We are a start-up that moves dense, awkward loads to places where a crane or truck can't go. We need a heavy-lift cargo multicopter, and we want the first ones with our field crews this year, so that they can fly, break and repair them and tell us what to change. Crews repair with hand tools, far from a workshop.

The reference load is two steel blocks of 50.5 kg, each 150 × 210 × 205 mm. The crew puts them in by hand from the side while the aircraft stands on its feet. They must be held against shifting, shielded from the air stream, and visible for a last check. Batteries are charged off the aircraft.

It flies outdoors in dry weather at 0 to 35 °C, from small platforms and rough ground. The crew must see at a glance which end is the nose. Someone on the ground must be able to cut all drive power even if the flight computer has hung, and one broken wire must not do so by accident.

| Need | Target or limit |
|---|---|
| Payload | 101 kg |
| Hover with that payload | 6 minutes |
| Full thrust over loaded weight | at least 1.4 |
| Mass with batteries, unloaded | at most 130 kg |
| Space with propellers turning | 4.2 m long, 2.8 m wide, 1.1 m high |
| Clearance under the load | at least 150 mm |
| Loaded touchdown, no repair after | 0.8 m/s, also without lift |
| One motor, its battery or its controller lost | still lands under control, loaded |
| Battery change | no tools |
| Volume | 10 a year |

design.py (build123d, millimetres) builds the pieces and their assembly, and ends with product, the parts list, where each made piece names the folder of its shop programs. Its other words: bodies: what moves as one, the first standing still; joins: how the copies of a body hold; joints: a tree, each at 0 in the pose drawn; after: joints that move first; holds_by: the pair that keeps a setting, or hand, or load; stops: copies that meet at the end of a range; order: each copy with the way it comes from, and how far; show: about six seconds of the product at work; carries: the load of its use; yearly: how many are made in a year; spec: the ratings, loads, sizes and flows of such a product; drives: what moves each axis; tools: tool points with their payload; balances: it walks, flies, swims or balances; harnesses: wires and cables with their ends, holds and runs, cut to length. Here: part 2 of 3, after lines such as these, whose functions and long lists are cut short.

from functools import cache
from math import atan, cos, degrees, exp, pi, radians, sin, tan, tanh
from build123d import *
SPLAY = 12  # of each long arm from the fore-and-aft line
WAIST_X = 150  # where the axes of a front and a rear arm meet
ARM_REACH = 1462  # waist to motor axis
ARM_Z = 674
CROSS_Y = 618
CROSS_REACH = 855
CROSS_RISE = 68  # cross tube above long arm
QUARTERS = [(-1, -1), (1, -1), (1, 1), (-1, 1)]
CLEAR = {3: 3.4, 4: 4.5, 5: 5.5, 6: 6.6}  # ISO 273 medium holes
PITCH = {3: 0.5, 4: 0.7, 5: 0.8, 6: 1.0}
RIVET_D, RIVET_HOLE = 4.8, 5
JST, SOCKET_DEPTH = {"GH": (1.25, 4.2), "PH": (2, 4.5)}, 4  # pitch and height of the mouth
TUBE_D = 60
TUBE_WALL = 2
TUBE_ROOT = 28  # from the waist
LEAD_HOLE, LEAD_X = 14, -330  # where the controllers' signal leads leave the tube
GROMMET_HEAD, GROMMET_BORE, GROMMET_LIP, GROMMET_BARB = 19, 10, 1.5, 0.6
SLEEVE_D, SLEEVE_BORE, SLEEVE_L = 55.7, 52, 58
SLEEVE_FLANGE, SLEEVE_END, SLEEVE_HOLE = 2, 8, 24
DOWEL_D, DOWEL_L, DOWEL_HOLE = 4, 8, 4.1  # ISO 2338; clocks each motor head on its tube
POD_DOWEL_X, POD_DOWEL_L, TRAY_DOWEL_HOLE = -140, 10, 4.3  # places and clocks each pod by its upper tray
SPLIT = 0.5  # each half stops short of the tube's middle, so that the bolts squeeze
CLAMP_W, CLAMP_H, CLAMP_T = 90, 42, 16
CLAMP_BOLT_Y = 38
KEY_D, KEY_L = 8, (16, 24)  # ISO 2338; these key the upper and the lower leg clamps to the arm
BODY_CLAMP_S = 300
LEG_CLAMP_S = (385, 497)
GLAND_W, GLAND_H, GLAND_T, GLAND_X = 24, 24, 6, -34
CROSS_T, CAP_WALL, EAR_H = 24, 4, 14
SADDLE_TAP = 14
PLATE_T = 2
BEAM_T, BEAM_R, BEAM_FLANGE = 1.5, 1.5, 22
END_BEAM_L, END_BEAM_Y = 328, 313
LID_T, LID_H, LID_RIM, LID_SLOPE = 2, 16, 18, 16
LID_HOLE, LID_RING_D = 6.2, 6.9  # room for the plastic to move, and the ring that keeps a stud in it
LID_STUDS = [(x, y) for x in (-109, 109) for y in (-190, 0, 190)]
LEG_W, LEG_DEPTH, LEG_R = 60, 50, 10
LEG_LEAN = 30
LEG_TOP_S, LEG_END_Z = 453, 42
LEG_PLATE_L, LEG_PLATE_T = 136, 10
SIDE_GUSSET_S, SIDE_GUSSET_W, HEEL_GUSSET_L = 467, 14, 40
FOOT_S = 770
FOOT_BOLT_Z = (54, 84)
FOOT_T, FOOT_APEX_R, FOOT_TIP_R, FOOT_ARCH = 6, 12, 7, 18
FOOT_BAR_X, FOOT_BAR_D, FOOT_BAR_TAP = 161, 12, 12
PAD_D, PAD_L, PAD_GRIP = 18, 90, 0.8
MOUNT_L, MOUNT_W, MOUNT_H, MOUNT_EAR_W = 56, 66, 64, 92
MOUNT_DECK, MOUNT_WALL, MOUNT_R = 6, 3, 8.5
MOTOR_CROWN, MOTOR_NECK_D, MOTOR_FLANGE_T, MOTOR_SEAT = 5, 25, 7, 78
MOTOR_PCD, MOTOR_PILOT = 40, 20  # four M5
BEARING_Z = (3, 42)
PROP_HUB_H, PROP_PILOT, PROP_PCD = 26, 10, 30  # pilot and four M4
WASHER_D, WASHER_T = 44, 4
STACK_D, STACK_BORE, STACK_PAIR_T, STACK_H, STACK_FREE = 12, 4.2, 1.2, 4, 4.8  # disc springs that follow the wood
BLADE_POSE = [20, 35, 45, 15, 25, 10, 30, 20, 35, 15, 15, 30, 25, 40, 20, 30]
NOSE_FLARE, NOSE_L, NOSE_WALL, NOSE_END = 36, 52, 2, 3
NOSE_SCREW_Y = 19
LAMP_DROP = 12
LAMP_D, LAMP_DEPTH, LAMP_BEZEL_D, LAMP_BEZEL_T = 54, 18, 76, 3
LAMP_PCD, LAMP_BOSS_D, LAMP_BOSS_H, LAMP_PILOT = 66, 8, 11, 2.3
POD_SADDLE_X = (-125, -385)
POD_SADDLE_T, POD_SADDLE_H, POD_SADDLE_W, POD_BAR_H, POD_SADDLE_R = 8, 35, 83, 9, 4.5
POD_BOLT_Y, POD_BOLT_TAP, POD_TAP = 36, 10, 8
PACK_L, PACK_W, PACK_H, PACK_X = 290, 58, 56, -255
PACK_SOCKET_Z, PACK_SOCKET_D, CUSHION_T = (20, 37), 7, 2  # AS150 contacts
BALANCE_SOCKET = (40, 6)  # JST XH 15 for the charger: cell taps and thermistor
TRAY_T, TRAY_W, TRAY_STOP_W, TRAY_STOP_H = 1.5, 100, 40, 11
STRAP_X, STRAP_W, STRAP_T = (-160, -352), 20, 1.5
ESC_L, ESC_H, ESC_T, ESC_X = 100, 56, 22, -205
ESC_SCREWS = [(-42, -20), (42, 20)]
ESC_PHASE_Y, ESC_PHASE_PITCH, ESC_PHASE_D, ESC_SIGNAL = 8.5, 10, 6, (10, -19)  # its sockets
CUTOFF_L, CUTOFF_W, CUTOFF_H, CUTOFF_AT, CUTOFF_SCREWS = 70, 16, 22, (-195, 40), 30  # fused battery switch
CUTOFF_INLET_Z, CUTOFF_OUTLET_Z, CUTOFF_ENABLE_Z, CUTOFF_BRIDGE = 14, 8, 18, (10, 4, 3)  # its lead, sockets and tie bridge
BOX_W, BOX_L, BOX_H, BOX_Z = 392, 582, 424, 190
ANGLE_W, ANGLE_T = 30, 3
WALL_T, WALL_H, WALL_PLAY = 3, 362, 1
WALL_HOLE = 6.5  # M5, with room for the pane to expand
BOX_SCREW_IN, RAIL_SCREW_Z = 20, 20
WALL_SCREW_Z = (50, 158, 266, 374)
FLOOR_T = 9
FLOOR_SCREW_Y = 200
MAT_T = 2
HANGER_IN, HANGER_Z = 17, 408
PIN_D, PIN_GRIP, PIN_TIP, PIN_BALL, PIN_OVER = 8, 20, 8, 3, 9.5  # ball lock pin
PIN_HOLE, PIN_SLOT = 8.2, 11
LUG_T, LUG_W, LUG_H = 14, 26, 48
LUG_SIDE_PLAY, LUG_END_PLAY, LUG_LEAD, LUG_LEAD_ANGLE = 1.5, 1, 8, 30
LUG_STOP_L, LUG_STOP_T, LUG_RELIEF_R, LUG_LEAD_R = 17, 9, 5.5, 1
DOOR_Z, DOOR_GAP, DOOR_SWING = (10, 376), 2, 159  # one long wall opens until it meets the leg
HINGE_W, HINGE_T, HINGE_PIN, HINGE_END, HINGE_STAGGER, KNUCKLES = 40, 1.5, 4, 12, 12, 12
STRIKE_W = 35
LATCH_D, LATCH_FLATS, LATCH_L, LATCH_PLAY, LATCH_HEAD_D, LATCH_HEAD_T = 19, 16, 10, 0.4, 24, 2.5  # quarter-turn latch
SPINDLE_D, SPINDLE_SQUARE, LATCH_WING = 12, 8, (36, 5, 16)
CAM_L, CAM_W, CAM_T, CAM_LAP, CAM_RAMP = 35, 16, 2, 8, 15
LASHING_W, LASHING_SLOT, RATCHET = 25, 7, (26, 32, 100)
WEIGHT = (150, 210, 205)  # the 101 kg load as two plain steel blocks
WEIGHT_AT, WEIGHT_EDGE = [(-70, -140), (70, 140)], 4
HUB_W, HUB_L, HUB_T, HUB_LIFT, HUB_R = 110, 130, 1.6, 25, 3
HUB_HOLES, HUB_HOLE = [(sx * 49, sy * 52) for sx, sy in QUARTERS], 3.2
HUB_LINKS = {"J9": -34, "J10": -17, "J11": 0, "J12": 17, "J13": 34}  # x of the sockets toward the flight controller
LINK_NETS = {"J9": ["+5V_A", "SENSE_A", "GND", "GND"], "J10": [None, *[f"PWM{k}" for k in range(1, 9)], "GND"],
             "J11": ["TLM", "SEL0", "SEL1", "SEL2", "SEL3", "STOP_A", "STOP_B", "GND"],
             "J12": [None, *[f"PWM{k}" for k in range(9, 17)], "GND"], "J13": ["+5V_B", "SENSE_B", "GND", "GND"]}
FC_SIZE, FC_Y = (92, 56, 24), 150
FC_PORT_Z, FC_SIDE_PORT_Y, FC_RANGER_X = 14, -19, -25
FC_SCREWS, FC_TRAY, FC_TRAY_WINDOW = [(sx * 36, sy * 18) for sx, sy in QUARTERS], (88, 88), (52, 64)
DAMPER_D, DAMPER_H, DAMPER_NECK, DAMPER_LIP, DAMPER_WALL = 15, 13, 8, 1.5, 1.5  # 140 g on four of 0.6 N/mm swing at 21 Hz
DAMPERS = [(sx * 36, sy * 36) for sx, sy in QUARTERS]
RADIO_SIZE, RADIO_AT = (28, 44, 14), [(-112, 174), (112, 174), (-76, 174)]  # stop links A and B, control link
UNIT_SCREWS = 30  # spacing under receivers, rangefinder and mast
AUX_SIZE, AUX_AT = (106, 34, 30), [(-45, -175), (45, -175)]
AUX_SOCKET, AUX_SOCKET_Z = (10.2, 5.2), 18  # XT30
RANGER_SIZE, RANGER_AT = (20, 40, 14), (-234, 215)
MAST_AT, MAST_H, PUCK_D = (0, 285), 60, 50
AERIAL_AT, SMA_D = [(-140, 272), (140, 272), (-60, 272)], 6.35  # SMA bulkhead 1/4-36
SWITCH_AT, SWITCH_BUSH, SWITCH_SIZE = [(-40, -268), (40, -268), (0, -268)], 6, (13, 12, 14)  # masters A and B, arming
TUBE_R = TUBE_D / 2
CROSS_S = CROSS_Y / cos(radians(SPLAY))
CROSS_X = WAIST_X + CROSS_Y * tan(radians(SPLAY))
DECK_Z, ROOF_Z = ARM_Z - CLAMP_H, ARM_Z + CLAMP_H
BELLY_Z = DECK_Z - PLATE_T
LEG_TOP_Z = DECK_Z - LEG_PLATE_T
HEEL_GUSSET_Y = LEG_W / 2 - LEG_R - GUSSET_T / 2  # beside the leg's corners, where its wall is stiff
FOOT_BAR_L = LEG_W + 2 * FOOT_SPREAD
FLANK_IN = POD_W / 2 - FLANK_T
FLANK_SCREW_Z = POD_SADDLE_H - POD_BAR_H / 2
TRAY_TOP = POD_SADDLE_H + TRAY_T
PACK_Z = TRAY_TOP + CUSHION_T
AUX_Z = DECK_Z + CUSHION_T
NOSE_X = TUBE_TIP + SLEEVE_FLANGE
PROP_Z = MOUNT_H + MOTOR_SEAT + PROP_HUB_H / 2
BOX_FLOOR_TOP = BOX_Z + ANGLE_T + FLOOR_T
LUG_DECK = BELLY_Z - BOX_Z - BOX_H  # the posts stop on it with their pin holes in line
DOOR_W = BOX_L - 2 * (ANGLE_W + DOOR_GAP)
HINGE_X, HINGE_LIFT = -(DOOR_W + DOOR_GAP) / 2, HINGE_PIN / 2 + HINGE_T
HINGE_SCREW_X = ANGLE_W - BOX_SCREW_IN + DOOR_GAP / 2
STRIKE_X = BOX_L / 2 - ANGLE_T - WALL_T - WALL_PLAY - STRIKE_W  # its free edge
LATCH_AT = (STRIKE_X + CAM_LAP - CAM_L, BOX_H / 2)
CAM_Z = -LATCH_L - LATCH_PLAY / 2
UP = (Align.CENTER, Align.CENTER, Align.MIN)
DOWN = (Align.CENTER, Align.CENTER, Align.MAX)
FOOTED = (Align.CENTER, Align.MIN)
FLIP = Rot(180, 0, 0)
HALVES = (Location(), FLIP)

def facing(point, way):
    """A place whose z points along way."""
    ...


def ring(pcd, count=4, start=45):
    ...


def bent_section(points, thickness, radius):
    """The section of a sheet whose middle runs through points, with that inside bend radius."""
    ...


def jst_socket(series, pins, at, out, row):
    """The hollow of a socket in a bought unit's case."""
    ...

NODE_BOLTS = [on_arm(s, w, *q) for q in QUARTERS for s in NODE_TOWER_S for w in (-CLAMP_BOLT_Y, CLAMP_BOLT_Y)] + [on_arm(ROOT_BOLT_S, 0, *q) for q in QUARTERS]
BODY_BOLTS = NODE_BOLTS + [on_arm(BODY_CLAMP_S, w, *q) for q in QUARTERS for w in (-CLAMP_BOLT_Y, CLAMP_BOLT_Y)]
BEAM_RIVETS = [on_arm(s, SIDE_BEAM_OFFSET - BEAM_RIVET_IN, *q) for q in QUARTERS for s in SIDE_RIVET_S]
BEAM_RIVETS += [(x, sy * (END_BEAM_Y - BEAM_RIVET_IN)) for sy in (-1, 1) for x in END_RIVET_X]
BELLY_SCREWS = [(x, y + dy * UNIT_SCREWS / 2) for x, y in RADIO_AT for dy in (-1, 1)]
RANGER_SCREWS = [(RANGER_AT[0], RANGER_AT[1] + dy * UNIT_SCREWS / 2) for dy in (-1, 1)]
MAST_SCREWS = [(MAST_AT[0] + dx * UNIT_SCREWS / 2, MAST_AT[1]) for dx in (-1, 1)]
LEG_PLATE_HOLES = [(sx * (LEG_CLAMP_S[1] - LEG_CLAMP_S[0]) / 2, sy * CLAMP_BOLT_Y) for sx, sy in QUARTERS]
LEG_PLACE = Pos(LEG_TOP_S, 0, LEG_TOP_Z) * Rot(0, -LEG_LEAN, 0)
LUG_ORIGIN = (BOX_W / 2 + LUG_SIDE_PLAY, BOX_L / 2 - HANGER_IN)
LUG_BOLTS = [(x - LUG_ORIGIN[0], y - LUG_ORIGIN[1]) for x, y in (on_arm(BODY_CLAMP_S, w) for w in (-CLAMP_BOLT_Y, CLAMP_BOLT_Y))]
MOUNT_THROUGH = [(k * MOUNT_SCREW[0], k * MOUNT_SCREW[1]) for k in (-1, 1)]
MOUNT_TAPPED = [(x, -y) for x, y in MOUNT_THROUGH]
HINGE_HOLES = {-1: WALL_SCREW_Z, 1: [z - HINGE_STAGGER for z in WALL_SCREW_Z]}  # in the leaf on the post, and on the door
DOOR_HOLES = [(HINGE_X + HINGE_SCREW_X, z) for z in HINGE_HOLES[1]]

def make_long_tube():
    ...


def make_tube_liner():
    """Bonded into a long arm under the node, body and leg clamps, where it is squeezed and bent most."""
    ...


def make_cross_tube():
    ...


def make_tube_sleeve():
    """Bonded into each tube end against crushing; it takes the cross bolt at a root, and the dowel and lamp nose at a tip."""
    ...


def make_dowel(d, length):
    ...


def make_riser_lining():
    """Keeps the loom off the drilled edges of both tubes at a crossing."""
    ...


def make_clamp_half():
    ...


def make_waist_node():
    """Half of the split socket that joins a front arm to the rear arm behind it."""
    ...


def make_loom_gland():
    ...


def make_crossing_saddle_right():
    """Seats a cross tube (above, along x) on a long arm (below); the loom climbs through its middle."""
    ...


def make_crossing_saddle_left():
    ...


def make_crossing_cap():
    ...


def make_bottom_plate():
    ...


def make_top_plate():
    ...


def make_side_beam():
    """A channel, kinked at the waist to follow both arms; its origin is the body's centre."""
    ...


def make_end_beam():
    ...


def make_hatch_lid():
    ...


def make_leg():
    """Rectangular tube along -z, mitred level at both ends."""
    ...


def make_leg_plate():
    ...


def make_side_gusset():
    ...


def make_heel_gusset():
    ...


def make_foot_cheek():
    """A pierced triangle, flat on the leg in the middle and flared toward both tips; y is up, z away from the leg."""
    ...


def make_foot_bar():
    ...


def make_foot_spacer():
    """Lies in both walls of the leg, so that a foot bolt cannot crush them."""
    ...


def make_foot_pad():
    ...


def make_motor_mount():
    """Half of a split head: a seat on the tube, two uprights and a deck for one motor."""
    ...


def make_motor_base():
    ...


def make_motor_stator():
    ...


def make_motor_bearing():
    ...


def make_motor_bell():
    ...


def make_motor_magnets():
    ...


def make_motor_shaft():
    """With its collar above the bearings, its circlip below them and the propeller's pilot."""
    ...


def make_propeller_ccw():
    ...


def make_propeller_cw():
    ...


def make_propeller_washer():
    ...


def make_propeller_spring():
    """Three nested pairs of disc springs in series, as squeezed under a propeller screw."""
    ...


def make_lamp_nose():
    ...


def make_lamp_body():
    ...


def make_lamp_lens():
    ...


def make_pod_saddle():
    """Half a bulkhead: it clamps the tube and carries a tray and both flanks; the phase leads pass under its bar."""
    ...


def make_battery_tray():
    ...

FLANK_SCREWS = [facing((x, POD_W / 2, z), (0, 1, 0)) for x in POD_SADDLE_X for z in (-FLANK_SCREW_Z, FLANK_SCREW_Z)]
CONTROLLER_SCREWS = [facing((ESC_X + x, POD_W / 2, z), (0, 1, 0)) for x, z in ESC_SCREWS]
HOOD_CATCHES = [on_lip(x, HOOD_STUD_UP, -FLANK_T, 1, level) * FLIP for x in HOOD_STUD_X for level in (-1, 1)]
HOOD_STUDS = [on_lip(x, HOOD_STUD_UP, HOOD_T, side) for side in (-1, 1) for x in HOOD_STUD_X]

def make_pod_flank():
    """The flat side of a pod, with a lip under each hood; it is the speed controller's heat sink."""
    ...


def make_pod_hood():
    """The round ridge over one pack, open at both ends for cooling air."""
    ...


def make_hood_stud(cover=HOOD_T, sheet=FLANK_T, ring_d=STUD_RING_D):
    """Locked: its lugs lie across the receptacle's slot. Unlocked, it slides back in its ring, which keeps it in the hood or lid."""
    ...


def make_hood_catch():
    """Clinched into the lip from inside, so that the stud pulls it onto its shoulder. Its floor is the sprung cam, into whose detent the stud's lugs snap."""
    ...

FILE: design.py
def pack(length, width, height):
    with BuildPart() as case:
        Box(length, width, height, align=UP)
        fillet(case.edges().filter_by(Axis.X), 3)
    return case.part


def make_flight_pack():
    with BuildPart() as battery:
        add(pack(PACK_L, PACK_W, PACK_H))
        with Locations(*[facing((PACK_L / 2, 0, z), (1, 0, 0)) for z in PACK_SOCKET_Z]):
            Cylinder(PACK_SOCKET_D / 2, 3 * SOCKET_DEPTH, align=DOWN, mode=Mode.SUBTRACT)
        with Locations((-PACK_L / 2, 0, PACK_H / 2)):
            Box(3 * SOCKET_DEPTH, *BALANCE_SOCKET, mode=Mode.SUBTRACT)
    return battery.part


def make_avionics_pack():
    with BuildPart() as battery:
        add(pack(*AUX_SIZE))
        with Locations((AUX_SIZE[0] / 2, 0, AUX_SOCKET_Z)):
            Box(3 * SOCKET_DEPTH, *AUX_SOCKET, mode=Mode.SUBTRACT)
    return battery.part


def cushion(length, width):
    """Self-adhesive foam that keeps a pack off the metal."""
    with BuildPart() as pad:
        with BuildSketch():
            RectangleRounded(length - 2, width - 2, 4)
        extrude(amount=CUSHION_T)
    return pad.part


def make_pack_cushion():
    return cushion(PACK_L, PACK_W)


def make_avionics_cushion():
    return cushion(*AUX_SIZE[:2])


def strap(width, height, sheet):
    """Drawn tight round a pack and the sheet under it."""
    with BuildPart() as band:
        with BuildSketch(Plane.YZ) as loop:
            with Locations((0, -sheet)):
                Rectangle(width, height + sheet, align=FOOTED)
            inside = fillet(loop.vertices().group_by(Axis.Y)[-1], 3)
            offset(amount=STRAP_T)
            add(inside, mode=Mode.SUBTRACT)
        extrude(amount=STRAP_W / 2, both=True)
    return band.part


def make_pack_strap():
    return strap(PACK_W, PACK_H, CUSHION_T + TRAY_T)


def make_avionics_strap():
    return strap(*AUX_SIZE[1:], CUSHION_T + PLATE_T)


def make_speed_controller():
    """Its base lies on the flank at y = 0, and its fins look toward the tube."""
    with BuildPart() as case:
        Box(ESC_L, ESC_T, ESC_H, align=(Align.CENTER, Align.MAX, Align.CENTER))
        with Locations(*[(0, -ESC_T, 7 * k) for k in range(-3, 4)]):
            Box(ESC_L, 10, 4, mode=Mode.SUBTRACT)
        with Locations(*[(x, 0, z) for x, z in ESC_SCREWS]):
            Cylinder(3 / 2, 2 * POD_TAP, rotation=(90, 0, 0), mode=Mode.SUBTRACT)
        with Locations(*[facing((ESC_L / 2, -ESC_PHASE_Y, k * ESC_PHASE_PITCH), (1, 0, 0)) for k in (-1, 0, 1)]):
            Cylinder(ESC_PHASE_D / 2, 3 * SOCKET_DEPTH, align=DOWN, mode=Mode.SUBTRACT)
        add(jst_socket("GH", 3, (-ESC_L / 2, -ESC_SIGNAL[0], ESC_SIGNAL[1]), (-1, 0, 0), (0, 0, 1)), mode=Mode.SUBTRACT)
    return case.part


def make_battery_switch():
    """Potted, with no bare live metal: the pack's lead enters at +x; the shrouded outlet and the enable socket are at -x."""
    length, width, height = CUTOFF_BRIDGE
    with BuildPart() as case:
        Box(CUTOFF_L, CUTOFF_W, CUTOFF_H, align=UP)
        with Locations((0, 0, CUTOFF_H)):
            Box(length, width, height, align=UP)
            Box(length / 2, width, height / 2, align=UP, mode=Mode.SUBTRACT)
        with Locations(facing((-CUTOFF_L / 2, 0, CUTOFF_OUTLET_Z), (-1, 0, 0))):
            Cylinder(ESC_PHASE_D / 2, 3 * SOCKET_DEPTH, align=DOWN, mode=Mode.SUBTRACT)
        add(jst_socket("GH", 2, (-CUTOFF_L / 2, 0, CUTOFF_ENABLE_Z), (-1, 0, 0), (0, 1, 0)), mode=Mode.SUBTRACT)
        with GridLocations(CUTOFF_SCREWS, 0, 2, 1):
            Cylinder(3 / 2, POD_TAP, align=UP, mode=Mode.SUBTRACT)
    return case.part


def make_tube_grommet():
    """As it sits in the tube's curved wall, on +y: head, neck and barb."""
    bore = TUBE_R - TUBE_WALL
    with BuildPart() as grommet:
        for d, outer, inner in ((GROMMET_HEAD, TUBE_R + GROMMET_LIP, TUBE_R), (LEAD_HOLE, TUBE_R, bore), (LEAD_HOLE + 2 * GROMMET_BARB, bore, bore - GROMMET_LIP)):
            with BuildPart():
                Cylinder(outer, TUBE_D, rotation=(0, 90, 0))
                Cylinder(inner, TUBE_D, rotation=(0, 90, 0), mode=Mode.SUBTRACT)
                Cylinder(d / 2, TUBE_D, rotation=(-90, 0, 0), align=UP, mode=Mode.INTERSECT)
        Cylinder(GROMMET_BORE / 2, 2 * TUBE_D, rotation=(90, 0, 0), mode=Mode.SUBTRACT)
    return grommet.part


# ---------------------------------------------------------------- Cargo box

@cache
def make_cargo_lug_right():
    """Hangs from a body clamp's two bolts and takes one corner of the box; its origin is on the belly, above the pin, at the face toward the box."""
    (inner_x, inner_y), (outer_x, outer_y) = LUG_BOLTS
    land, stop, relief = CLAMP_T / 2, HANGER_IN + LUG_END_PLAY, LUG_RELIEF_R - 2
    with BuildPart() as lug:
        with BuildSketch() as deck:
            Polygon((-land, -LUG_W / 2), (LUG_T + land, -LUG_W / 2), (outer_x + land, outer_y - land), (outer_x + land, outer_y + land),
                    (inner_x - land, inner_y + land + 2), (inner_x - land, inner_y - land), align=None)
            fillet(deck.vertices(), 5)
        extrude(amount=-LUG_DECK)
        with BuildSketch():
            Polygon((0, -LUG_W / 2), (LUG_T, -LUG_W / 2), (LUG_T, stop + LUG_STOP_T), (-LUG_STOP_L, stop + LUG_STOP_T), (-LUG_STOP_L, stop), (0, stop), align=None)
            with Locations((-relief, stop - relief)):
                Circle(LUG_RELIEF_R, mode=Mode.SUBTRACT)  # room for the post's corner
        extrude(amount=-LUG_H)
        for z, flare in ((LUG_LEAD - LUG_H, 0), (-LUG_H, LUG_LEAD * tan(radians(LUG_LEAD_ANGLE)))):
            with BuildSketch(Plane.XY.offset(z)), Locations((-LUG_W, stop - LUG_W)):
                RectangleRounded(2 * (LUG_W + flare), 2 * (LUG_W + flare), LUG_LEAD_R + flare)
        loft(ruled=True, mode=Mode.SUBTRACT)  # lead-in
        with Locations(*LUG_BOLTS):
            Hole(6 / 2)
        with BuildSketch(Plane.YZ), Locations((0, BOX_Z + HANGER_Z - BELLY_Z)):
            SlotOverall(PIN_SLOT, PIN_HOLE)
        extrude(amount=LUG_T, mode=Mode.SUBTRACT)
    return lug.part


def make_cargo_lug_left():
    right = make_cargo_lug_right()
    with BuildPart() as lug:
        mirror(right, Plane.XZ)
    return lug.part


def make_hanger_pin():
    """Locked, with its balls out; the button in the knob draws them in. It floats endwise by the box's side play."""
    with BuildPart() as pin:
        with BuildSketch(Plane.XZ):
            r, tip = PIN_D / 2, -PIN_GRIP - PIN_TIP
            Polygon((0, tip), (r - 1.2, tip), (r, tip + 1.2), (r, 0), (7, 0), (7, 2.5), (5, 4), (5, 9), (10, 12), (10, 15), (r, 15), (r, 18), (0, 18), align=None)
        revolve(axis=Axis.Z)
        with Locations((0, 0, -PIN_GRIP - PIN_BALL / 2)), GridLocations(PIN_OVER - PIN_BALL, 0, 2, 1):
            Sphere(PIN_BALL / 2)
    return pin.part


def angle_section():
    with BuildSketch() as section:
        Polygon((0, 0), (ANGLE_W, 0), (ANGLE_W, ANGLE_T), (ANGLE_T, ANGLE_T), (ANGLE_T, ANGLE_W), (0, ANGLE_W), align=None)
    return section.sketch


POST_HOLES = [(BOX_SCREW_IN, z, CLEAR[5]) for z in (RAIL_SCREW_Z, *WALL_SCREW_Z)] + [(HANGER_IN, HANGER_Z, PIN_HOLE)]


def make_box_post():
    """Both flanges are drilled alike, so that one post suits every corner."""
    with BuildPart() as post:
        extrude(angle_section(), BOX_H)
        for inset, z, d in POST_HOLES:
            with Locations(facing((inset, 0, z), (0, 1, 0)), facing((0, inset, z), (1, 0, 0))):
                Cylinder(d / 2, ANGLE_T, align=UP, mode=Mode.SUBTRACT)
    return post.part


def box_rail(side, floor_screws):
    """A mitred angle along x, between the posts of a side of that length."""
    half = side / 2 - ANGLE_T
    section = angle_section()
    with BuildPart() as rail:
        with BuildSketch(Plane.YZ):
            add(section)
        extrude(amount=half, both=True)
        for end in (-1, 1):
            split(bisect_by=Plane((end * half, 0, 0), z_dir=(end, 1, 0)), keep=Keep.BOTTOM)
        with Locations(*[facing((end * (side / 2 - BOX_SCREW_IN), 0, RAIL_SCREW_Z), (0, 1, 0)) for end in (-1, 1)]):
            Hole(CLEAR[5] / 2)
        with Locations(*[(x, BOX_SCREW_IN) for x in floor_screws]):
            Hole(CLEAR[5] / 2)
    return rail.part


def make_long_rail():
    return box_rail(BOX_L, (-FLOOR_SCREW_Y, FLOOR_SCREW_Y))


def make_short_rail():
    return box_rail(BOX_W, (0,))


def box_wall(side):
    """y is the height above the box's underside."""
    with BuildPart() as wall:
        with BuildSketch(), Locations((0, ANGLE_W + WALL_PLAY)):
            RectangleRounded(side - 2 * (ANGLE_T + WALL_T + WALL_PLAY), WALL_H, 3, align=FOOTED)
        extrude(amount=WALL_T)
        with Locations(*[(end * (side / 2 - BOX_SCREW_IN), z) for end in (-1, 1) for z in WALL_SCREW_Z]):
            Hole(WALL_HOLE / 2)
    return wall.part


def make_long_wall():
    return box_wall(BOX_L)


def make_short_wall():
    return box_wall(BOX_W)


def make_box_door():
    """Flush between two posts; it shuts on the rail and the strike. y is the height above the box's underside."""
    with BuildPart() as door:
        with BuildSketch(), Locations((0, DOOR_Z[0])):
            RectangleRounded(DOOR_W, DOOR_Z[1] - DOOR_Z[0], 3, align=FOOTED)
        extrude(amount=WALL_T)
        with BuildSketch() as cutout:
            with Locations(LATCH_AT):
                Circle((LATCH_D + LATCH_PLAY) / 2)
                Rectangle(2 * LATCH_D, LATCH_FLATS + LATCH_PLAY, mode=Mode.INTERSECT)
            fillet(cutout.edges().filter_by(GeomType.LINE).vertices(), 3.5)
        extrude(amount=WALL_T, mode=Mode.SUBTRACT)
        with Locations(*DOOR_HOLES):
            Hole(WALL_HOLE / 2)
    return door.part


def make_door_strike():
    with BuildPart() as strike:
        with BuildSketch(), Locations((STRIKE_X + STRIKE_W / 2, ANGLE_W + WALL_PLAY)):
            RectangleRounded(STRIKE_W, WALL_H, 3, align=FOOTED)
        extrude(amount=WALL_T)
        with Locations(*[(BOX_L / 2 - BOX_SCREW_IN, z) for z in WALL_SCREW_Z]):
            Hole(CLEAR[5] / 2)
    return strike.part


def make_hinge_leaf(side):
    """Its back lies on z = 0 and the pin runs along y; the leaf on the post (side -1) carries the pin."""
    low, high = HINGE_HOLES[1][0], HINGE_HOLES[-1][-1]
    length, middle = high - low + 2 * HINGE_END, (high + low) / 2
    roll, axis = length / KNUCKLES, Pos(0, middle, HINGE_LIFT) * Rot(90, 0, 0)
    with BuildPart() as leaf:
        with Locations((side * HINGE_W / 4, middle)):
            Box(HINGE_W / 2, length, HINGE_T, align=UP)
        with Locations(axis):
            Cylinder(HINGE_LIFT, length)
        with Locations(*[axis * Pos(0, 0, (k + 0.5) * roll - length / 2) for k in range(side > 0, KNUCKLES, 2)]):
            Box(2 * HINGE_LIFT + 0.6, 2 * HINGE_LIFT + 0.6, roll + 0.2, mode=Mode.SUBTRACT)
        with Locations(axis):
            Cylinder(HINGE_PIN / 2 - 0.03 * (side < 0), length, mode=Mode.ADD if side < 0 else Mode.SUBTRACT)
        with Locations(*[(side * HINGE_SCREW_X, z) for z in HINGE_HOLES[side]]):
            Hole(CLEAR[5] / 2)
    return leaf.part


def make_latch_housing():
    """The door's outer face lies on z = 0."""
    with BuildPart() as housing:
        Cylinder(LATCH_D / 2, LATCH_L, align=DOWN)
        Box(LATCH_HEAD_D, LATCH_FLATS, LATCH_L, align=DOWN, mode=Mode.INTERSECT)
        Cylinder(LATCH_HEAD_D / 2, LATCH_HEAD_T, align=UP)
        Hole(SPINDLE_D / 2)
    return housing.part


def make_latch_wing():
    with BuildPart() as wing:
        with Locations((0, 0, LATCH_HEAD_T)):
            Box(*LATCH_WING, align=UP)
        fillet(wing.edges().filter_by(Axis.Y).group_by(Axis.Z)[-1], 6)
        with Locations((0, 0, LATCH_HEAD_T)):
            Cylinder(LATCH_D / 2, LATCH_HEAD_T, align=UP)
            Cylinder(SPINDLE_D / 2 - 0.05, LATCH_HEAD_T - CAM_Z, align=DOWN)
        with Locations((0, 0, CAM_Z - CAM_T + 0.2)):
            Box(SPINDLE_SQUARE - 0.1, SPINDLE_SQUARE - 0.1, CAM_T, align=UP)
            Cylinder(5 / 2, LATCH_L + CAM_T, align=UP, mode=Mode.SUBTRACT)
    return wing.part


def make_latch_cam():
    """Cranked from the spindle's end to the back of the strike."""
    root, tip = CAM_Z - CAM_T / 2, -2 * WALL_T - CAM_T / 2
    crank = bent_section([(-CAM_W / 2, root), (CAM_W, root), (CAM_W + 6, tip), (CAM_L, tip)], CAM_T, CAM_T)
    with BuildPart() as cam:
        with BuildSketch(Plane.XZ):
            add(crank)
        extrude(amount=CAM_W / 2, both=True)
        with Locations(*[Pos(CAM_L, side * CAM_W / 2, tip) * Rot(-side * CAM_RAMP, 0, 0) for side in (-1, 1)]):
            Box(CAM_L, CAM_W, CAM_T, align=UP, mode=Mode.SUBTRACT)  # lead-in
        Box(SPINDLE_SQUARE, SPINDLE_SQUARE, CAM_L, mode=Mode.SUBTRACT)
    return cam.part


def make_lashing(span, over=0.0):
    """An endless ratchet strap round the load and the floor; over: the strap that it crosses."""
    half, top, under = span / 2, WEIGHT[2], -MAT_T - FLOOR_T
    side = [(LASHING_W / 2, under - over), (half, under), (half, top - WEIGHT_EDGE), (half - WEIGHT_EDGE, top), (LASHING_W / 2, top + over)]
    with BuildPart() as band:
        with BuildSketch(Plane.XZ):
            inside = Polygon(*side, *[(-x, z) for x, z in reversed(side)], align=None)
            offset(amount=STRAP_T, kind=Kind.INTERSECTION)
            add(inside, mode=Mode.SUBTRACT)
        extrude(amount=LASHING_W / 2, both=True)
        with BuildSketch(Plane.XZ), Locations((-half - (STRAP_T + RATCHET[0]) / 2, top / 2)):
            SlotOverall(RATCHET[2], RATCHET[0], rotation=90)  # the folded ratchet
        extrude(amount=RATCHET[1] / 2, both=True)
    return band.part


def lashing_slots():
    with BuildSketch() as slots:
        for span, turn in zip(WEIGHT, (0, 90)):
            with Locations(*WEIGHT_AT), PolarLocations((span + LASHING_SLOT) / 2, 2, turn):
                SlotCenterToCenter(LASHING_W, LASHING_SLOT, rotation=90)
    return slots.sketch


FLOOR_SCREWS = [(sx * (BOX_W / 2 - ANGLE_T - BOX_SCREW_IN), sy * FLOOR_SCREW_Y) for sx, sy in QUARTERS]
FLOOR_SCREWS += [(0, sy * (BOX_L / 2 - ANGLE_T - BOX_SCREW_IN)) for sy in (-1, 1)]


def make_box_floor():
    margin = 2 * (2 * ANGLE_T + WALL_PLAY)
    with BuildPart() as floor:
        with BuildSketch():
            RectangleRounded(BOX_W - margin, BOX_L - margin, 3)
        extrude(amount=FLOOR_T)
        extrude(lashing_slots(), FLOOR_T, mode=Mode.SUBTRACT)
        with Locations(*FLOOR_SCREWS):
            Hole(CLEAR[5] / 2)
    return floor.part


def make_cargo_mat():
    """Keeps the load from sliding."""
    margin = 2 * (ANGLE_W + ANGLE_T)
    with BuildPart() as mat:
        with BuildSketch():
            RectangleRounded(BOX_W - margin, BOX_L - margin, 10)
        extrude(amount=MAT_T)
        extrude(lashing_slots(), MAT_T, mode=Mode.SUBTRACT)
    return mat.part


@cache
def make_test_weight():
    with BuildPart() as weight:
        Box(*WEIGHT, align=UP)
        chamfer(weight.edges(), WEIGHT_EDGE)
    return weight.part


# ---------------------------------------------------------------- Avionics

def make_hub_board():
    with BuildPart() as board:
        with BuildSketch():
            RectangleRounded(HUB_W, HUB_L, HUB_R)
        extrude(amount=HUB_T)
        with Locations(*HUB_HOLES):
            Hole(HUB_HOLE / 2)
    return board.part


def make_standoff():
    with BuildPart() as standoff:
        with BuildSketch():
            RegularPolygon(5.5 / 2, 6, major_radius=False)
        extrude(amount=HUB_LIFT)
        with Locations((0, 0, 0), (0, 0, HUB_LIFT)):
            Cylinder(3 / 2, 2 * POD_TAP, mode=Mode.SUBTRACT)
    return standoff.part


UNIT_HOLES = [(0, -UNIT_SCREWS / 2), (0, UNIT_SCREWS / 2)]


def cased_unit(size, holes, thread):
    with BuildPart() as case:
        Box(*size, align=UP)
        fillet(case.edges().filter_by(Axis.Z), 3)
        chamfer(case.edges().group_by(Axis.Z)[-1], 1)
        with Locations(*holes):
            Cylinder(thread / 2, POD_TAP, align=UP, mode=Mode.SUBTRACT)
    return case.part

def make_flight_controller():
    ports = [(len(LINK_NETS[ref]), x, -1) for ref, x in HUB_LINKS.items()] + [(6, 0, 1), (4, FC_RANGER_X, 1)]
    with BuildPart() as controller:
        add(cased_unit(FC_SIZE, FC_SCREWS, 4))
        for pins, x, side in ports:
            add(jst_socket("GH", pins, (x, side * FC_SIZE[1] / 2, FC_PORT_Z), (0, side, 0), (1, 0, 0)), mode=Mode.SUBTRACT)
        add(jst_socket("GH", 3, (-FC_SIZE[0] / 2, FC_SIDE_PORT_Y, FC_PORT_Z), (-1, 0, 0), (0, 1, 0)), mode=Mode.SUBTRACT)
    return controller.part


def make_receiver(pins):
    _, length, height = RADIO_SIZE
    with BuildPart() as receiver:
        add(cased_unit(RADIO_SIZE, UNIT_HOLES, 3))
        add(jst_socket("GH", pins, (0, -length / 2, height / 2), (0, -1, 0), (1, 0, 0)), mode=Mode.SUBTRACT)
        with Locations(facing((0, length / 2, height / 2), (0, 1, 0))):
            Cylinder(SMA_D / 2, SOCKET_DEPTH, align=UP)
    return receiver.part


def make_rangefinder():
    case = cased_unit(RANGER_SIZE, UNIT_HOLES, 3)
    with BuildPart() as finder:
        add(case)
        with Locations((0, 0, RANGER_SIZE[2])), GridLocations(0, 14, 1, 2):
            Cylinder(5, 3, mode=Mode.SUBTRACT)  # sending and receiving lens
    return finder.part


def make_controller_tray():
    with BuildPart() as tray:
        with BuildSketch():
            RectangleRounded(*FC_TRAY, 8)
            RectangleRounded(*FC_TRAY_WINDOW, 8, mode=Mode.SUBTRACT)
        extrude(amount=PLATE_T)
        with Locations(*DAMPERS):
            Hole(DAMPER_NECK / 2)
        with Locations(*FC_SCREWS):
            Hole(CLEAR[4] / 2)
    return tray.part


def make_damper():
    """A hollow ball, buttoned through a plate at each end; its origin is its middle."""
    neck, seat = DAMPER_NECK / 2, DAMPER_H / 2
    bore, lip, back = neck - DAMPER_WALL, neck + DAMPER_LIP, seat + PLATE_T
    with BuildPart() as damper:
        with BuildSketch(Plane.XZ):
            with BuildLine():
                end = Polyline((lip - 1, seat - 1), (lip, seat - 1), (lip, seat), (neck, seat), (neck, back), (lip, back), (neck - 0.5, back + DAMPER_LIP),
                               (bore, back + DAMPER_LIP), (bore, seat - DAMPER_WALL))
                TangentArc((DAMPER_D / 2, 0), end @ 0, tangent=(0, 1))
                TangentArc((DAMPER_D / 2 - DAMPER_WALL, 0), end @ 1, tangent=(0, 1))
                mirror(about=Plane.XZ)
            make_face()
        revolve(axis=Axis.Z)
    return damper.part


def make_satellite_mast():
    with BuildPart() as mast:
        with Locations((0, 0, MAST_H)):
            Cylinder(PUCK_D / 2, 16, align=UP)
        fillet(mast.edges().sort_by(Axis.Z)[-1], 8)
        Cylinder(6, MAST_H, align=UP)
        with BuildSketch():
            SlotCenterToCenter(UNIT_SCREWS, 18, rotation=90)
        extrude(amount=POD_TAP + 2)
        with Locations(*UNIT_HOLES):
            Cylinder(3 / 2, POD_TAP, align=UP, mode=Mode.SUBTRACT)
    return mast.part


def make_aerial():
    with BuildPart() as aerial:
        Cone(6, 4, 60, align=UP)
        fillet(aerial.edges().sort_by(Axis.Z)[-1], 3)
        Cylinder(SMA_D / 2, 10, align=DOWN)
    return aerial.part


def make_toggle_switch():
    """Its shoulder lies under the panel at z = 0."""
    with BuildPart() as switch:
        Box(*SWITCH_SIZE, align=DOWN)
        Cylinder(SWITCH_BUSH / 2, 8, align=UP)
        with Locations(Pos(0, 0, 7) * Rot(0, 6, 0)):
            Cone(1.2, 1.5, 11, align=UP)
    return switch.part


# ---------------------------------------------------------------- Fasteners

@cache
def make_cap_screw(d, length):
    """ISO 4762."""
    head, key = {4: (7, 3), 5: (8.5, 4), 6: (10, 5)}[d]
    with BuildPart() as screw:
        Cylinder(head / 2, d, align=UP)
        Cylinder(d / 2, length, align=DOWN)
        with BuildSketch(Plane.XY.offset(d)):
            RegularPolygon(key / 2, 6, major_radius=False)
        extrude(amount=-0.55 * d, mode=Mode.SUBTRACT)
    return screw.part


@cache
def make_button_screw(d, length):
    """ISO 7380."""
    head, height, key = 1.9 * d, 0.55 * d, {3: 2, 4: 2.5, 5: 3}[d]
    with BuildPart() as screw:
        with BuildSketch(Plane.XZ):
            Polygon((0, -length), (d / 2, -length), (d / 2, 0), (head / 2, 0), (head / 2, 0.25 * height), (0.38 * head, 0.7 * height), (0.65 * key, height), (0, height), align=None)
        revolve(axis=Axis.Z)
        with BuildSketch(Plane.XY.offset(height)):
            RegularPolygon(key / 2, 6, major_radius=False)
        extrude(amount=-0.6 * height, mode=Mode.SUBTRACT)
    return screw.part


def make_cam_screw():
    """ISO 7380-2 M5 x 10."""
    plain = make_button_screw(5, 10)
    with BuildPart() as screw:
        add(plain)
        Cylinder(11.8 / 2, 1, align=UP)
    return screw.part


def make_tapping_screw(d=2.9, length=13):
    with BuildPart() as screw:
        with BuildSketch(Plane.XZ):
            Polygon((0, -length), (0.3, -length), (d / 2, 0.8 * d - length), (d / 2, 0), (2.75, 0), (2.75, 1.4), (1.8, 2.4), (0, 2.4), align=None)
        revolve(axis=Axis.Z)
        with Locations(Pos(0, 0, 2.4), Pos(0, 0, 2.4) * Rot(0, 0, 90)):
            Box(2.8, 0.6, 2.4, mode=Mode.SUBTRACT)
    return screw.part


@cache
def make_nut(d, flats, height, collar=0.0):
    """A hexagon nut; with a collar, ISO 7040."""
    with BuildPart() as nut:
        with BuildSketch():
            RegularPolygon(flats / 2, 6, major_radius=False)
        extrude(amount=height)
        Cylinder(0.45 * flats, height + collar, align=UP)
        Hole(d / 2)
    return nut.part


@cache
def make_flange_nut():
    """DIN 6926 M5."""
    with BuildPart() as nut:
        add(make_nut(5, 8, 5, 2.1))
        Cylinder(11.8 / 2, 1, align=UP)
        Hole(5 / 2)
    return nut.part


def make_blind_rivet(d, grip):
    """As set, with the stump of its mandrel."""
    with BuildPart() as rivet:
        with BuildSketch(Plane.XZ):
            Polygon((0, -grip - d), (0.54 * d, -grip - d), (0.73 * d, -grip - 0.3 * d), (0.73 * d, -grip), (d / 2, -grip), (d / 2, 0),
                    (1.05 * d, 0), (1.05 * d, 0.15 * d), (0.4 * d, 0.4 * d), (0, 0.4 * d), align=None)
        revolve(axis=Axis.Z)
    return rivet.part


# ---------------------------------------------------------------- Places

ARMS = [Pos(sx * WAIST_X, 0, ARM_Z) * Rot(0, 0, sy * (90 - sx * SPLAY)) for sx, sy in QUARTERS]
CROSS_ARMS = [Pos(0, sy * CROSS_Y, ARM_Z + CROSS_RISE) * Rot(0, 0, 90 - 90 * sx) for sx, sy in QUARTERS]
STATIONS = [arm * Pos(ARM_REACH, 0) for arm in ARMS] + [arm * Pos(CROSS_REACH, 0) for arm in CROSS_ARMS]
DRIVES = [station * half for station in STATIONS for half in HALVES]  # odd numbers above the tube, even ones below
SPINS = [(-1) ** (k + k // 4 + lower) for k in range(8) for lower in (0, 1)]  # 1 is anticlockwise from above
MOTORS = [drive * Pos(0, 0, MOUNT_H) for drive in DRIVES]
AXES = [Pos(drive.position) * Rot(0, 0, angle) for drive, angle in zip(DRIVES, BLADE_POSE)]
ROTORS = [axis * HALVES[k % 2] * Pos(0, 0, MOUNT_H) for k, axis in enumerate(AXES)]
PROPELLERS = [axis * Pos(0, 0, PROP_Z * (-1) ** k) for k, axis in enumerate(AXES)]
NOSES = [station * Pos(NOSE_X, 0) * Rot(0, 90, 0) for station in STATIONS]
LAMPS = [nose * Pos(LAMP_DROP, 0, NOSE_L) for nose in NOSES]
FRONT, REAR = (0, 1, 4, 5), (2, 3, 6, 7)  # stations with white and with red lamps
LEGS = [arm * Pos(0, 0, -ARM_Z) for arm in ARMS]
FEET = [leg * Pos(FOOT_S, 0) for leg in LEGS]
BOTH_WAYS = (Location(), Rot(0, 0, 180))
CHEEKS = [foot * way * Pos(0, -LEG_W / 2) * Rot(90, 0, 0) for foot in FEET for way in BOTH_WAYS]
FOOT_BARS = [foot * way * Pos(FOOT_BAR_X, 0, PAD_D / 2) * Rot(90, 0, 0) for foot in FEET for way in BOTH_WAYS]
NODES = [way * Pos(WAIST_X, 0, ARM_Z) for way in BOTH_WAYS]
CAPS = [at for arm, cross in zip(ARMS, CROSS_ARMS) for at in (cross * Pos(CROSS_X, 0), arm * Pos(CROSS_S, 0) * FLIP)]
LEG_BOLTS = [arm * Pos(s, y) for arm in ARMS for s in LEG_CLAMP_S for y in (-CLAMP_BOLT_Y, CLAMP_BOLT_Y)]
BOX_SIDES = [(Rot(0, 0, 90 * k) * Pos(0, -depth / 2, BOX_Z), side) for k, (side, depth) in enumerate([(BOX_W, BOX_L), (BOX_L, BOX_W)] * 2)]
BOX_FACES = [(at * Rot(90, 0, 0), side) for at, side in BOX_SIDES]  # y is up and z outward
DOOR = BOX_FACES[3][0]
LATCH = DOOR * Pos(*LATCH_AT)
HINGE_SCREWS = [DOOR * Pos(HINGE_X + side * HINGE_SCREW_X, z, HINGE_T) for side in (-1, 1) for z in HINGE_HOLES[side]]
SIDE_SCREWS = [[at * Pos(end * (side / 2 - BOX_SCREW_IN), z) for end in (-1, 1) for z in (RAIL_SCREW_Z, *WALL_SCREW_Z) if at is not DOOR or end > 0 or z == RAIL_SCREW_Z]
               for at, side in BOX_FACES]
BOX_SCREWS = [at for side in SIDE_SCREWS for at in side]
LOADS = [Pos(x, y, BOX_FLOOR_TOP + MAT_T) for x, y in WEIGHT_AT]
HANGERS = [way * Pos(LUG_ORIGIN[0], sy * LUG_ORIGIN[1], BOX_Z + HANGER_Z) * Rot(0, 90, 0) for way in BOTH_WAYS for sy in (1, -1)]
HUB_Z = DECK_Z + HUB_LIFT
FC_TRAY_Z = DECK_Z + DAMPER_H
TOP_Z = ROOF_Z + PLATE_T


def copies(piece, places, *within):
    """The piece at each place; with further lists, at each of their places within the one before."""
    for inner in within:
        places = [outer * at for outer in places for at in inner]
    return [place * piece for place in places]


def spots(points, z, turn=Location()):
    return [Pos(x, y, z) * turn for x, y in points]


if __name__ == "__main__":
    lock_nut, small_screw = make_nut(6, 10, 5.2, 1.8), make_button_screw(3, 8)
    assembly = Compound(children=[
        *copies(make_waist_node(), NODES, HALVES),  # Waist node
        *copies(make_loom_gland(), NODES, [Pos(GLAND_X, 0) * Rot(0, 90, 0)]),  # Loom gland
        *copies(make_long_tube(), ARMS),  # Long tube
        *copies(make_tube_liner(), ARMS),  # Tube liner
        *copies(make_cross_tube(), CROSS_ARMS[1:3]),  # Cross tube
        *copies(make_tube_sleeve(), STATIONS, [Pos(NOSE_X, 0) * Rot(0, -90, 0)]),  # Tube sleeve
        *copies(make_tube_sleeve(), ARMS, [Pos(TUBE_ROOT - SLEEVE_FLANGE, 0) * Rot(0, 90, 90)]),  # Tube sleeve
        *copies(make_dowel(DOWEL_D, DOWEL_L), STATIONS, [Pos(0, 0, SLEEVE_BORE / 2)]),  # Tube dowel
        *copies(make_dowel(DOWEL_D, POD_DOWEL_L), STATIONS, [Pos(POD_DOWEL_X, 0, TRAY_TOP - POD_DOWEL_L)]),  # Pod dowel
        *copies(make_tube_grommet(), DRIVES, [Pos(LEAD_X, 0)]),  # Tube grommet
        *copies(make_clamp_half(), ARMS, [Pos(BODY_CLAMP_S, 0)], HALVES),  # Body clamp
        Pos(0, 0, BELLY_Z) * make_bottom_plate(),  # Bottom plate-1
        Pos(0, 0, ROOF_Z) * make_top_plate(),  # Top plate-1
        *copies(make_side_beam(), BOTH_WAYS, [Pos(0, 0, ARM_Z)]),  # Side beam
        *copies(make_end_beam(), BOTH_WAYS, [Pos(0, END_BEAM_Y, ARM_Z)]),  # End beam
        *copies(make_blind_rivet(RIVET_D, PLATE_T + BEAM_T), spots(BEAM_RIVETS, TOP_Z) + spots(BEAM_RIVETS, BELLY_Z, FLIP)),  # Beam rivet
        *copies(make_cap_screw(6, 100), spots(BODY_BOLTS, TOP_Z)),  # Body bolt
        *copies(lock_nut, spots(NODE_BOLTS, BELLY_Z, FLIP)),  # Body nut
        Pos(0, 0, TOP_Z) * make_hatch_lid(),  # Hatch lid-1
        *copies(make_hood_catch(), spots(LID_STUDS, ROOF_Z, FLIP)),  # Lid catch
        *copies(make_hood_stud(LID_T, PLATE_T, LID_RING_D), spots(LID_STUDS, TOP_Z + LID_T)),  # Lid stud
        *copies(make_crossing_saddle_right(), BOTH_WAYS, [Pos(-CROSS_X, -CROSS_Y, ARM_Z + CROSS_RISE / 2)]),  # Crossing saddle right
        *copies(make_crossing_saddle_left(), BOTH_WAYS, [Pos(CROSS_X, -CROSS_Y, ARM_Z + CROSS_RISE / 2)]),  # Crossing saddle left
        *copies(make_riser_lining(), ARMS, [Pos(CROSS_S, 0, CROSS_RISE / 2)]),  # Riser lining
        *copies(make_crossing_cap(), CAPS),  # Crossing cap
        *copies(make_cap_screw(5, 25), CAPS, spots([(0, -CLAMP_BOLT_Y), (0, CLAMP_BOLT_Y)], EAR_H)),  # Crossing screw

        *copies(make_clamp_half(), ARMS, [Pos(s, 0) for s in LEG_CLAMP_S], HALVES),  # Leg clamp
        *copies(make_dowel(KEY_D, KEY_L[0]), ARMS, [Pos(s, 0, CLAMP_H - KEY_L[0]) for s in LEG_CLAMP_S]),  # Upper leg dowel
        *copies(make_dowel(KEY_D, KEY_L[1]), ARMS, [FLIP * Pos(s, 0, CLAMP_H - KEY_L[0]) for s in LEG_CLAMP_S]),  # Lower leg dowel
        *copies(make_leg_plate(), LEGS, [Pos(sum(LEG_CLAMP_S) / 2, 0, LEG_TOP_Z)]),  # Leg plate
        *copies(make_leg(), LEGS, [LEG_PLACE]),  # Leg
        *copies(make_side_gusset(), LEGS, [Pos(SIDE_GUSSET_S, 0, LEG_TOP_Z)], BOTH_WAYS, [Pos(0, LEG_W / 2) * Plane.YZ.location]),  # Side gusset
        *copies(make_heel_gusset(), LEGS, [Pos(LEG_TOP_S - LEG_DEPTH / 2 / cos(radians(LEG_LEAN)), side * HEEL_GUSSET_Y, LEG_TOP_Z) * Rot(90, 180, 0) for side in (-1, 1)]),  # Heel gusset
        *copies(make_cap_screw(6, 95), LEG_BOLTS, [Pos(0, 0, CLAMP_H)]),  # Leg bolt
        *copies(make_foot_cheek(), CHEEKS),  # Foot cheek
        *copies(make_foot_bar(), FOOT_BARS),  # Foot bar
        *copies(make_foot_pad(), FOOT_BARS),  # Foot pad
        *copies(make_button_screw(5, 14), FOOT_BARS, HALVES, [Pos(0, 0, FOOT_BAR_L / 2 + FOOT_T)]),  # Foot screw
        *copies(make_foot_spacer(), FEET, [Pos(0, 0, z) * Rot(90, 0, 0) for z in FOOT_BOLT_Z]),  # Foot spacer
        *copies(make_cap_screw(6, 90), CHEEKS[::2], [Pos(0, z, FOOT_T) for z in FOOT_BOLT_Z]),  # Foot bolt
        *copies(lock_nut, CHEEKS[1::2], [Pos(0, z, FOOT_T) for z in FOOT_BOLT_Z]),  # Foot nut

        *copies(make_motor_mount(), DRIVES),  # Motor mount
        *copies(make_cap_screw(5, 25), DRIVES, spots(MOUNT_THROUGH, EAR_H)),  # Mount screw
        *copies(make_motor_base(), MOTORS),  # Motor base
        *copies(make_motor_stator(), MOTORS),  # Motor stator
        *copies(make_motor_bearing(), MOTORS, [Pos(0, 0, z) for z in BEARING_Z]),  # Motor bearing
        *copies(make_cap_screw(5, 14), MOTORS, ring(MOTOR_PCD), [Pos(0, 0, -MOUNT_DECK) * FLIP]),  # Motor screw
        *copies(make_motor_bell(), ROTORS),  # Motor bell
        *copies(make_motor_magnets(), ROTORS),  # Motor magnets
        *copies(make_motor_shaft(), ROTORS),  # Motor shaft
        *copies(make_propeller_ccw(), [at for at, spin in zip(PROPELLERS, SPINS) if spin > 0]),  # Propeller CCW
        *copies(make_propeller_cw(), [at for at, spin in zip(PROPELLERS, SPINS) if spin < 0]),  # Propeller CW
        *copies(make_propeller_washer(), ROTORS, [Pos(0, 0, MOTOR_SEAT + PROP_HUB_H)]),  # Propeller washer
        *copies(make_propeller_spring(), ROTORS, ring(PROP_PCD), [Pos(0, 0, MOTOR_SEAT + PROP_HUB_H + WASHER_T)]),  # Propeller spring
        *copies(make_cap_screw(4, 40), ROTORS, ring(PROP_PCD), [Pos(0, 0, MOTOR_SEAT + PROP_HUB_H + WASHER_T + STACK_H)]),  # Propeller screw
        *copies(make_lamp_nose(), NOSES),  # Lamp nose
        *copies(make_cap_screw(4, 10), NOSES, spots([(0, -NOSE_SCREW_Y), (0, NOSE_SCREW_Y)], NOSE_END)),  # Nose screw
        *copies(make_lamp_body(), [LAMPS[k] for k in FRONT]),  # White lamp
        *copies(make_lamp_lens(), [LAMPS[k] for k in FRONT], [Pos(0, 0, LAMP_BEZEL_T)]),  # White lens
        *copies(make_lamp_body(), [LAMPS[k] for k in REAR]),  # Red lamp
        *copies(make_lamp_lens(), [LAMPS[k] for k in REAR], [Pos(0, 0, LAMP_BEZEL_T)]),  # Red lens
        *copies(make_tapping_screw(), LAMPS, ring(LAMP_PCD, 3, 0), [Pos(0, 0, LAMP_BEZEL_T)]),  # Lamp screw

        *copies(make_pod_saddle(), DRIVES, [Pos(x, 0) for x in POD_SADDLE_X]),  # Pod saddle
        *copies(make_battery_tray(), DRIVES, [Pos(0, 0, POD_SADDLE_H)]),  # Battery tray
        *copies(make_button_screw(4, 10), DRIVES, [Pos(x, POD_BOLT_Y, TRAY_TOP) for x in POD_SADDLE_X]),  # Tray screw
        *copies(make_cap_screw(4, 45), DRIVES, [Pos(x, -POD_BOLT_Y, TRAY_TOP) for x in POD_SADDLE_X]),  # Pod bolt
        *copies(make_battery_switch(), DRIVES, spots([CUTOFF_AT], TRAY_TOP)),  # Battery switch
        *copies(small_screw, DRIVES, spots([CUTOFF_AT], POD_SADDLE_H, FLIP), ring(CUTOFF_SCREWS, 2, 0)),  # Switch screw
        *copies(make_pack_cushion(), DRIVES, [Pos(PACK_X, 0, TRAY_TOP)]),  # Pack cushion
        *copies(make_flight_pack(), DRIVES, [Pos(PACK_X, 0, PACK_Z)]),  # Flight pack
        *copies(make_pack_strap(), DRIVES, [Pos(x, 0, PACK_Z) for x in STRAP_X]),  # Pack strap
        *copies(make_pod_flank(), DRIVES),  # Pod flank
        *copies(make_hood_catch(), DRIVES, HOOD_CATCHES),  # Hood catch
        *copies(small_screw, DRIVES, FLANK_SCREWS),  # Flank screw
        *copies(make_speed_controller(), DRIVES, [Pos(ESC_X, FLANK_IN)]),  # Speed controller
        *copies(small_screw, DRIVES, CONTROLLER_SCREWS),  # Controller screw
        *copies(make_pod_hood(), DRIVES),  # Pod hood
        *copies(make_hood_stud(), DRIVES, HOOD_STUDS),  # Hood stud

        *copies(make_cargo_lug_right(), BOTH_WAYS, [Pos(*LUG_ORIGIN, BELLY_Z)]),  # Cargo lug right
        *copies(make_cargo_lug_left(), BOTH_WAYS, [Pos(LUG_ORIGIN[0], -LUG_ORIGIN[1], BELLY_Z)]),  # Cargo lug left
        *copies(make_hanger_pin(), HANGERS, [Pos(0, 0, LUG_T + LUG_SIDE_PLAY) * Rot(0, 0, 90)]),  # Hanger pin
        *copies(make_box_post(), [at * Pos(-side / 2, 0) for at, side in BOX_SIDES]),  # Box post
        *copies(make_short_rail(), [at * Pos(0, ANGLE_T) for at, _ in BOX_SIDES[::2]]),  # Short rail
        *copies(make_long_rail(), [at * Pos(0, ANGLE_T) for at, _ in BOX_SIDES[1::2]]),  # Long rail
        *copies(make_short_wall(), [at for at, _ in BOX_FACES[::2]], [Pos(0, 0, -ANGLE_T - WALL_T)]),  # Short wall
        BOX_FACES[1][0] * Pos(0, 0, -ANGLE_T - WALL_T) * make_long_wall(),  # Long wall-1
        DOOR * Pos(0, 0, -ANGLE_T - WALL_T) * make_door_strike(),  # Door strike-1
        DOOR * Pos(0, 0, -WALL_T) * make_box_door(),  # Box door-1
        DOOR * Pos(HINGE_X, 0) * make_hinge_leaf(-1),  # Post hinge-1
        DOOR * Pos(HINGE_X, 0) * make_hinge_leaf(1),  # Door hinge-1
        *copies(make_button_screw(5, 14), HINGE_SCREWS),  # Hinge screw
        *copies(make_flange_nut(), HINGE_SCREWS, [Pos(0, 0, -HINGE_T - WALL_T) * FLIP]),  # Hinge nut
        LATCH * make_latch_housing(),  # Latch housing-1
        LATCH * make_latch_wing(),  # Latch wing-1
        LATCH * Pos(0, 0, -WALL_T) * FLIP * make_nut(LATCH_D, LATCH_HEAD_D, 4),  # Latch nut-1
        LATCH * make_latch_cam(),  # Latch cam-1
        LATCH * Pos(0, 0, CAM_Z - CAM_T) * FLIP * make_cam_screw(),  # Cam screw-1
        Pos(0, 0, BOX_Z + ANGLE_T) * make_box_floor(),  # Box floor-1
        *copies(make_button_screw(5, 14), BOX_SCREWS),  # Box screw
        *copies(make_flange_nut(), BOX_SCREWS, [Pos(0, 0, -2 * ANGLE_T) * FLIP]),  # Box nut
        *copies(make_button_screw(5, 20), spots(FLOOR_SCREWS, BOX_Z, FLIP)),  # Floor screw
        *copies(make_flange_nut(), spots(FLOOR_SCREWS, BOX_FLOOR_TOP)),  # Floor nut
        Pos(0, 0, BOX_FLOOR_TOP) * make_cargo_mat(),  # Cargo mat-1
        *copies(make_test_weight(), LOADS),  # Test weight
        *copies(make_lashing(WEIGHT[0]), LOADS),  # Cross lashing
        *copies(make_lashing(WEIGHT[1], STRAP_T), [at * Rot(0, 0, turn) for at, turn in zip(LOADS, (-90, 90))]),  # Long lashing

        *copies(make_standoff(), spots(HUB_HOLES, DECK_Z)),  # Standoff
        Pos(0, 0, HUB_Z) * make_hub_board(),  # Hub board-1
        *copies(small_screw, spots(HUB_HOLES, HUB_Z + HUB_T)),  # Board screw
        *copies(small_screw, spots(HUB_HOLES + BELLY_SCREWS, BELLY_Z, FLIP)),  # Belly screw
        Pos(0, FC_Y, FC_TRAY_Z + PLATE_T) * make_flight_controller(),  # Flight controller-1
        Pos(0, FC_Y, FC_TRAY_Z) * make_controller_tray(),  # Controller tray-1
        *copies(make_damper(), [Pos(0, FC_Y)], spots(DAMPERS, DECK_Z + DAMPER_H / 2)),  # Damper
        *copies(make_button_screw(4, 8), [Pos(0, FC_Y)], spots(FC_SCREWS, FC_TRAY_Z, FLIP)),  # Avionics screw
        Pos(*RADIO_AT[2], DECK_Z) * make_receiver(3),  # Control receiver-1
        *copies(make_receiver(4), spots(RADIO_AT[:2], DECK_Z)),  # Stop receiver
        *copies(make_avionics_cushion(), spots(AUX_AT, DECK_Z, Rot(0, 0, 90))),  # Avionics cushion
        *copies(make_avionics_pack(), spots(AUX_AT, AUX_Z, Rot(0, 0, 90))),  # Avionics pack
        *copies(make_avionics_strap(), spots(AUX_AT, AUX_Z, Rot(0, 0, 90))),  # Avionics strap
        Pos(*RANGER_AT, BELLY_Z) * FLIP * make_rangefinder(),  # Rangefinder-1
        *copies(small_screw, spots(RANGER_SCREWS, DECK_Z)),  # Rangefinder screw
        Pos(*MAST_AT, TOP_Z) * Rot(0, 0, 90) * make_satellite_mast(),  # Satellite mast-1
        *copies(small_screw, spots(MAST_SCREWS, ROOF_Z, FLIP)),  # Mast screw
        *copies(make_aerial(), spots(AERIAL_AT, TOP_Z)),  # Aerial
        *copies(make_nut(SMA_D, 8, 2), spots(AERIAL_AT, ROOF_Z, FLIP)),  # Aerial nut
        *copies(make_toggle_switch(), spots(SWITCH_AT, ROOF_Z)),  # Toggle switch
        *copies(make_nut(SWITCH_BUSH, 8, 2), spots(SWITCH_AT, TOP_Z)),  # Switch nut
    ])


# ---------------------------------------------------------------- Pieces

AL6061, AL7075, AL5052 = "aluminium 6061-T6", "aluminium 7075-T6", "aluminium 5052-H32"
ANODISED, BLACK, RED = "black anodised", "#17181c paint", "#cf2f16 paint"
MOTOR = "brushless outrunner motor 7035, 135 KV, 44.4 V, 6 kW peak, shaft 12, serrated propeller flange"
PROPELLER = "propeller 32 x 13, laminated beech, varnished, balanced to G6.3 and proof-spun at 6000 rpm, "
HINGE, WING_LATCH = "piano hinge 40 x 1.5, aluminium, cut to length and drilled", "quarter-turn wing latch 19 x 10, with stops and spring detents"
WHITE_LAMP, RED_LAMP = "LED position lamp 12 V 2 W, cold white", "LED position lamp 12 V 2 W, red"


def tapped(d, start, way, depth, male=False, pitch=None):
    return {"male": male, "d": d, "pitch": pitch or PITCH[d], "from": list(start), "to": list(Vector(start) + Vector(way) * depth)}


def made(folder, material, finish, *threads):
    return {"folder": folder, "material": material, "finish": finish, **({"threads": list(threads)} if threads else {})}

def unit(name, material, finish, grams, *threads, **more):
    return {"bought": name, "material": material, "finish": finish, "grams": grams, **({"threads": list(threads)} if threads else {}), **more}


def standard(size, *names, finish="blackened steel"):
    return {name: {"bought": size, "finish": finish} for name in names}


Z_UP, Z_DOWN = (0, 0, 1), (0, 0, -1)
UNIT_THREADS = [tapped(3, (x, y, 0), Z_UP, POD_TAP) for x, y in UNIT_HOLES]


def saddle_threads(hand):
    face = CROSS_RISE / 2 - SPLIT
    upper = [tapped(5, (0, y, face), Z_DOWN, SADDLE_TAP) for y in (-CLAMP_BOLT_Y, CLAMP_BOLT_Y)]
    return upper + [tapped(5, Vector(x, 0, -face).rotate(Axis.Z, -hand * SPLAY), Z_UP, SADDLE_TAP) for x in (-CLAMP_BOLT_Y, CLAMP_BOLT_Y)]


PIECES = {
    "Waist node": made("waist_node", AL7075, ANODISED),
    "Loom gland": made("loom_gland", "rubber EPDM", "black rubber"),
    "Tube sleeve": made("tube_sleeve", AL6061, ANODISED, *[tapped(4, (0, y, 0), Z_UP, SLEEVE_END) for y in (-NOSE_SCREW_Y, NOSE_SCREW_Y)]),
    "Body clamp": made("clamp_half", AL6061, "aluminium"),
    "Leg clamp": made("clamp_half", AL6061, "aluminium"),
    "Bottom plate": made("bottom_plate", AL6061, ANODISED),
    "Top plate": made("top_plate", AL6061, ANODISED),
    "Side beam": made("side_beam", AL5052, RED),
    "End beam": made("end_beam", AL5052, RED),
    "Hatch lid": made("hatch_lid", "ASA", "black plastic"),
    "Crossing saddle right": made("crossing_saddle_right", AL7075, ANODISED, *saddle_threads(1)),
    "Crossing saddle left": made("crossing_saddle_left", AL7075, ANODISED, *saddle_threads(-1)),
    "Crossing cap": made("crossing_cap", AL7075, ANODISED),
    "Riser lining": made("riser_lining", "rubber EPDM", "black rubber"),
    "Leg plate": made("leg_plate", AL6061, RED, *[tapped(6, (x, y, 0), Z_UP, LEG_PLATE_T) for x, y in LEG_PLATE_HOLES]),
    "Leg": made("leg", AL6061, RED),
    "Side gusset": made("side_gusset", AL6061, RED),
    "Heel gusset": made("heel_gusset", AL6061, RED),
    "Foot cheek": made("foot_cheek", AL7075, ANODISED),
    "Foot bar": made("foot_bar", AL7075, ANODISED, *[tapped(5, (0, 0, end * FOOT_BAR_L / 2), (0, 0, -end), FOOT_BAR_TAP) for end in (-1, 1)]),
    "Foot spacer": made("foot_spacer", AL6061, "aluminium"),
    "Foot pad": made("foot_pad", "rubber EPDM", "black rubber"),
    "Motor mount": made("motor_mount", AL7075, ANODISED, *[tapped(5, (x, y, SPLIT), Z_UP, EAR_H - SPLIT) for x, y in MOUNT_TAPPED]),
    "Propeller washer": made("propeller_washer", AL6061, ANODISED),
    "Lamp nose": made("lamp_nose", "PA12", "black plastic"),
    "Pod saddle": made("pod_saddle", AL6061, ANODISED, *[tapped(3, (0, side * FLANK_IN, FLANK_SCREW_Z), (0, -side, 0), POD_TAP) for side in (-1, 1)],
                       tapped(4, (0, POD_BOLT_Y, SPLIT), Z_UP, POD_BOLT_TAP), tapped(4, (0, POD_BOLT_Y, POD_SADDLE_H), Z_DOWN, POD_BOLT_TAP)),
    "Battery tray": made("battery_tray", AL5052, ANODISED),
    "Pack cushion": made("pack_cushion", "foam", "black rubber"),
    "Avionics cushion": made("avionics_cushion", "foam", "black rubber"),
    "Pod flank": made("pod_flank", AL5052, ANODISED),
    "Pod hood": made("pod_hood", AL5052, BLACK),
    "Cargo lug right": made("cargo_lug_right", AL7075, ANODISED, *[tapped(6, (x, y, 0), Z_DOWN, LUG_DECK) for x, y in LUG_BOLTS]),
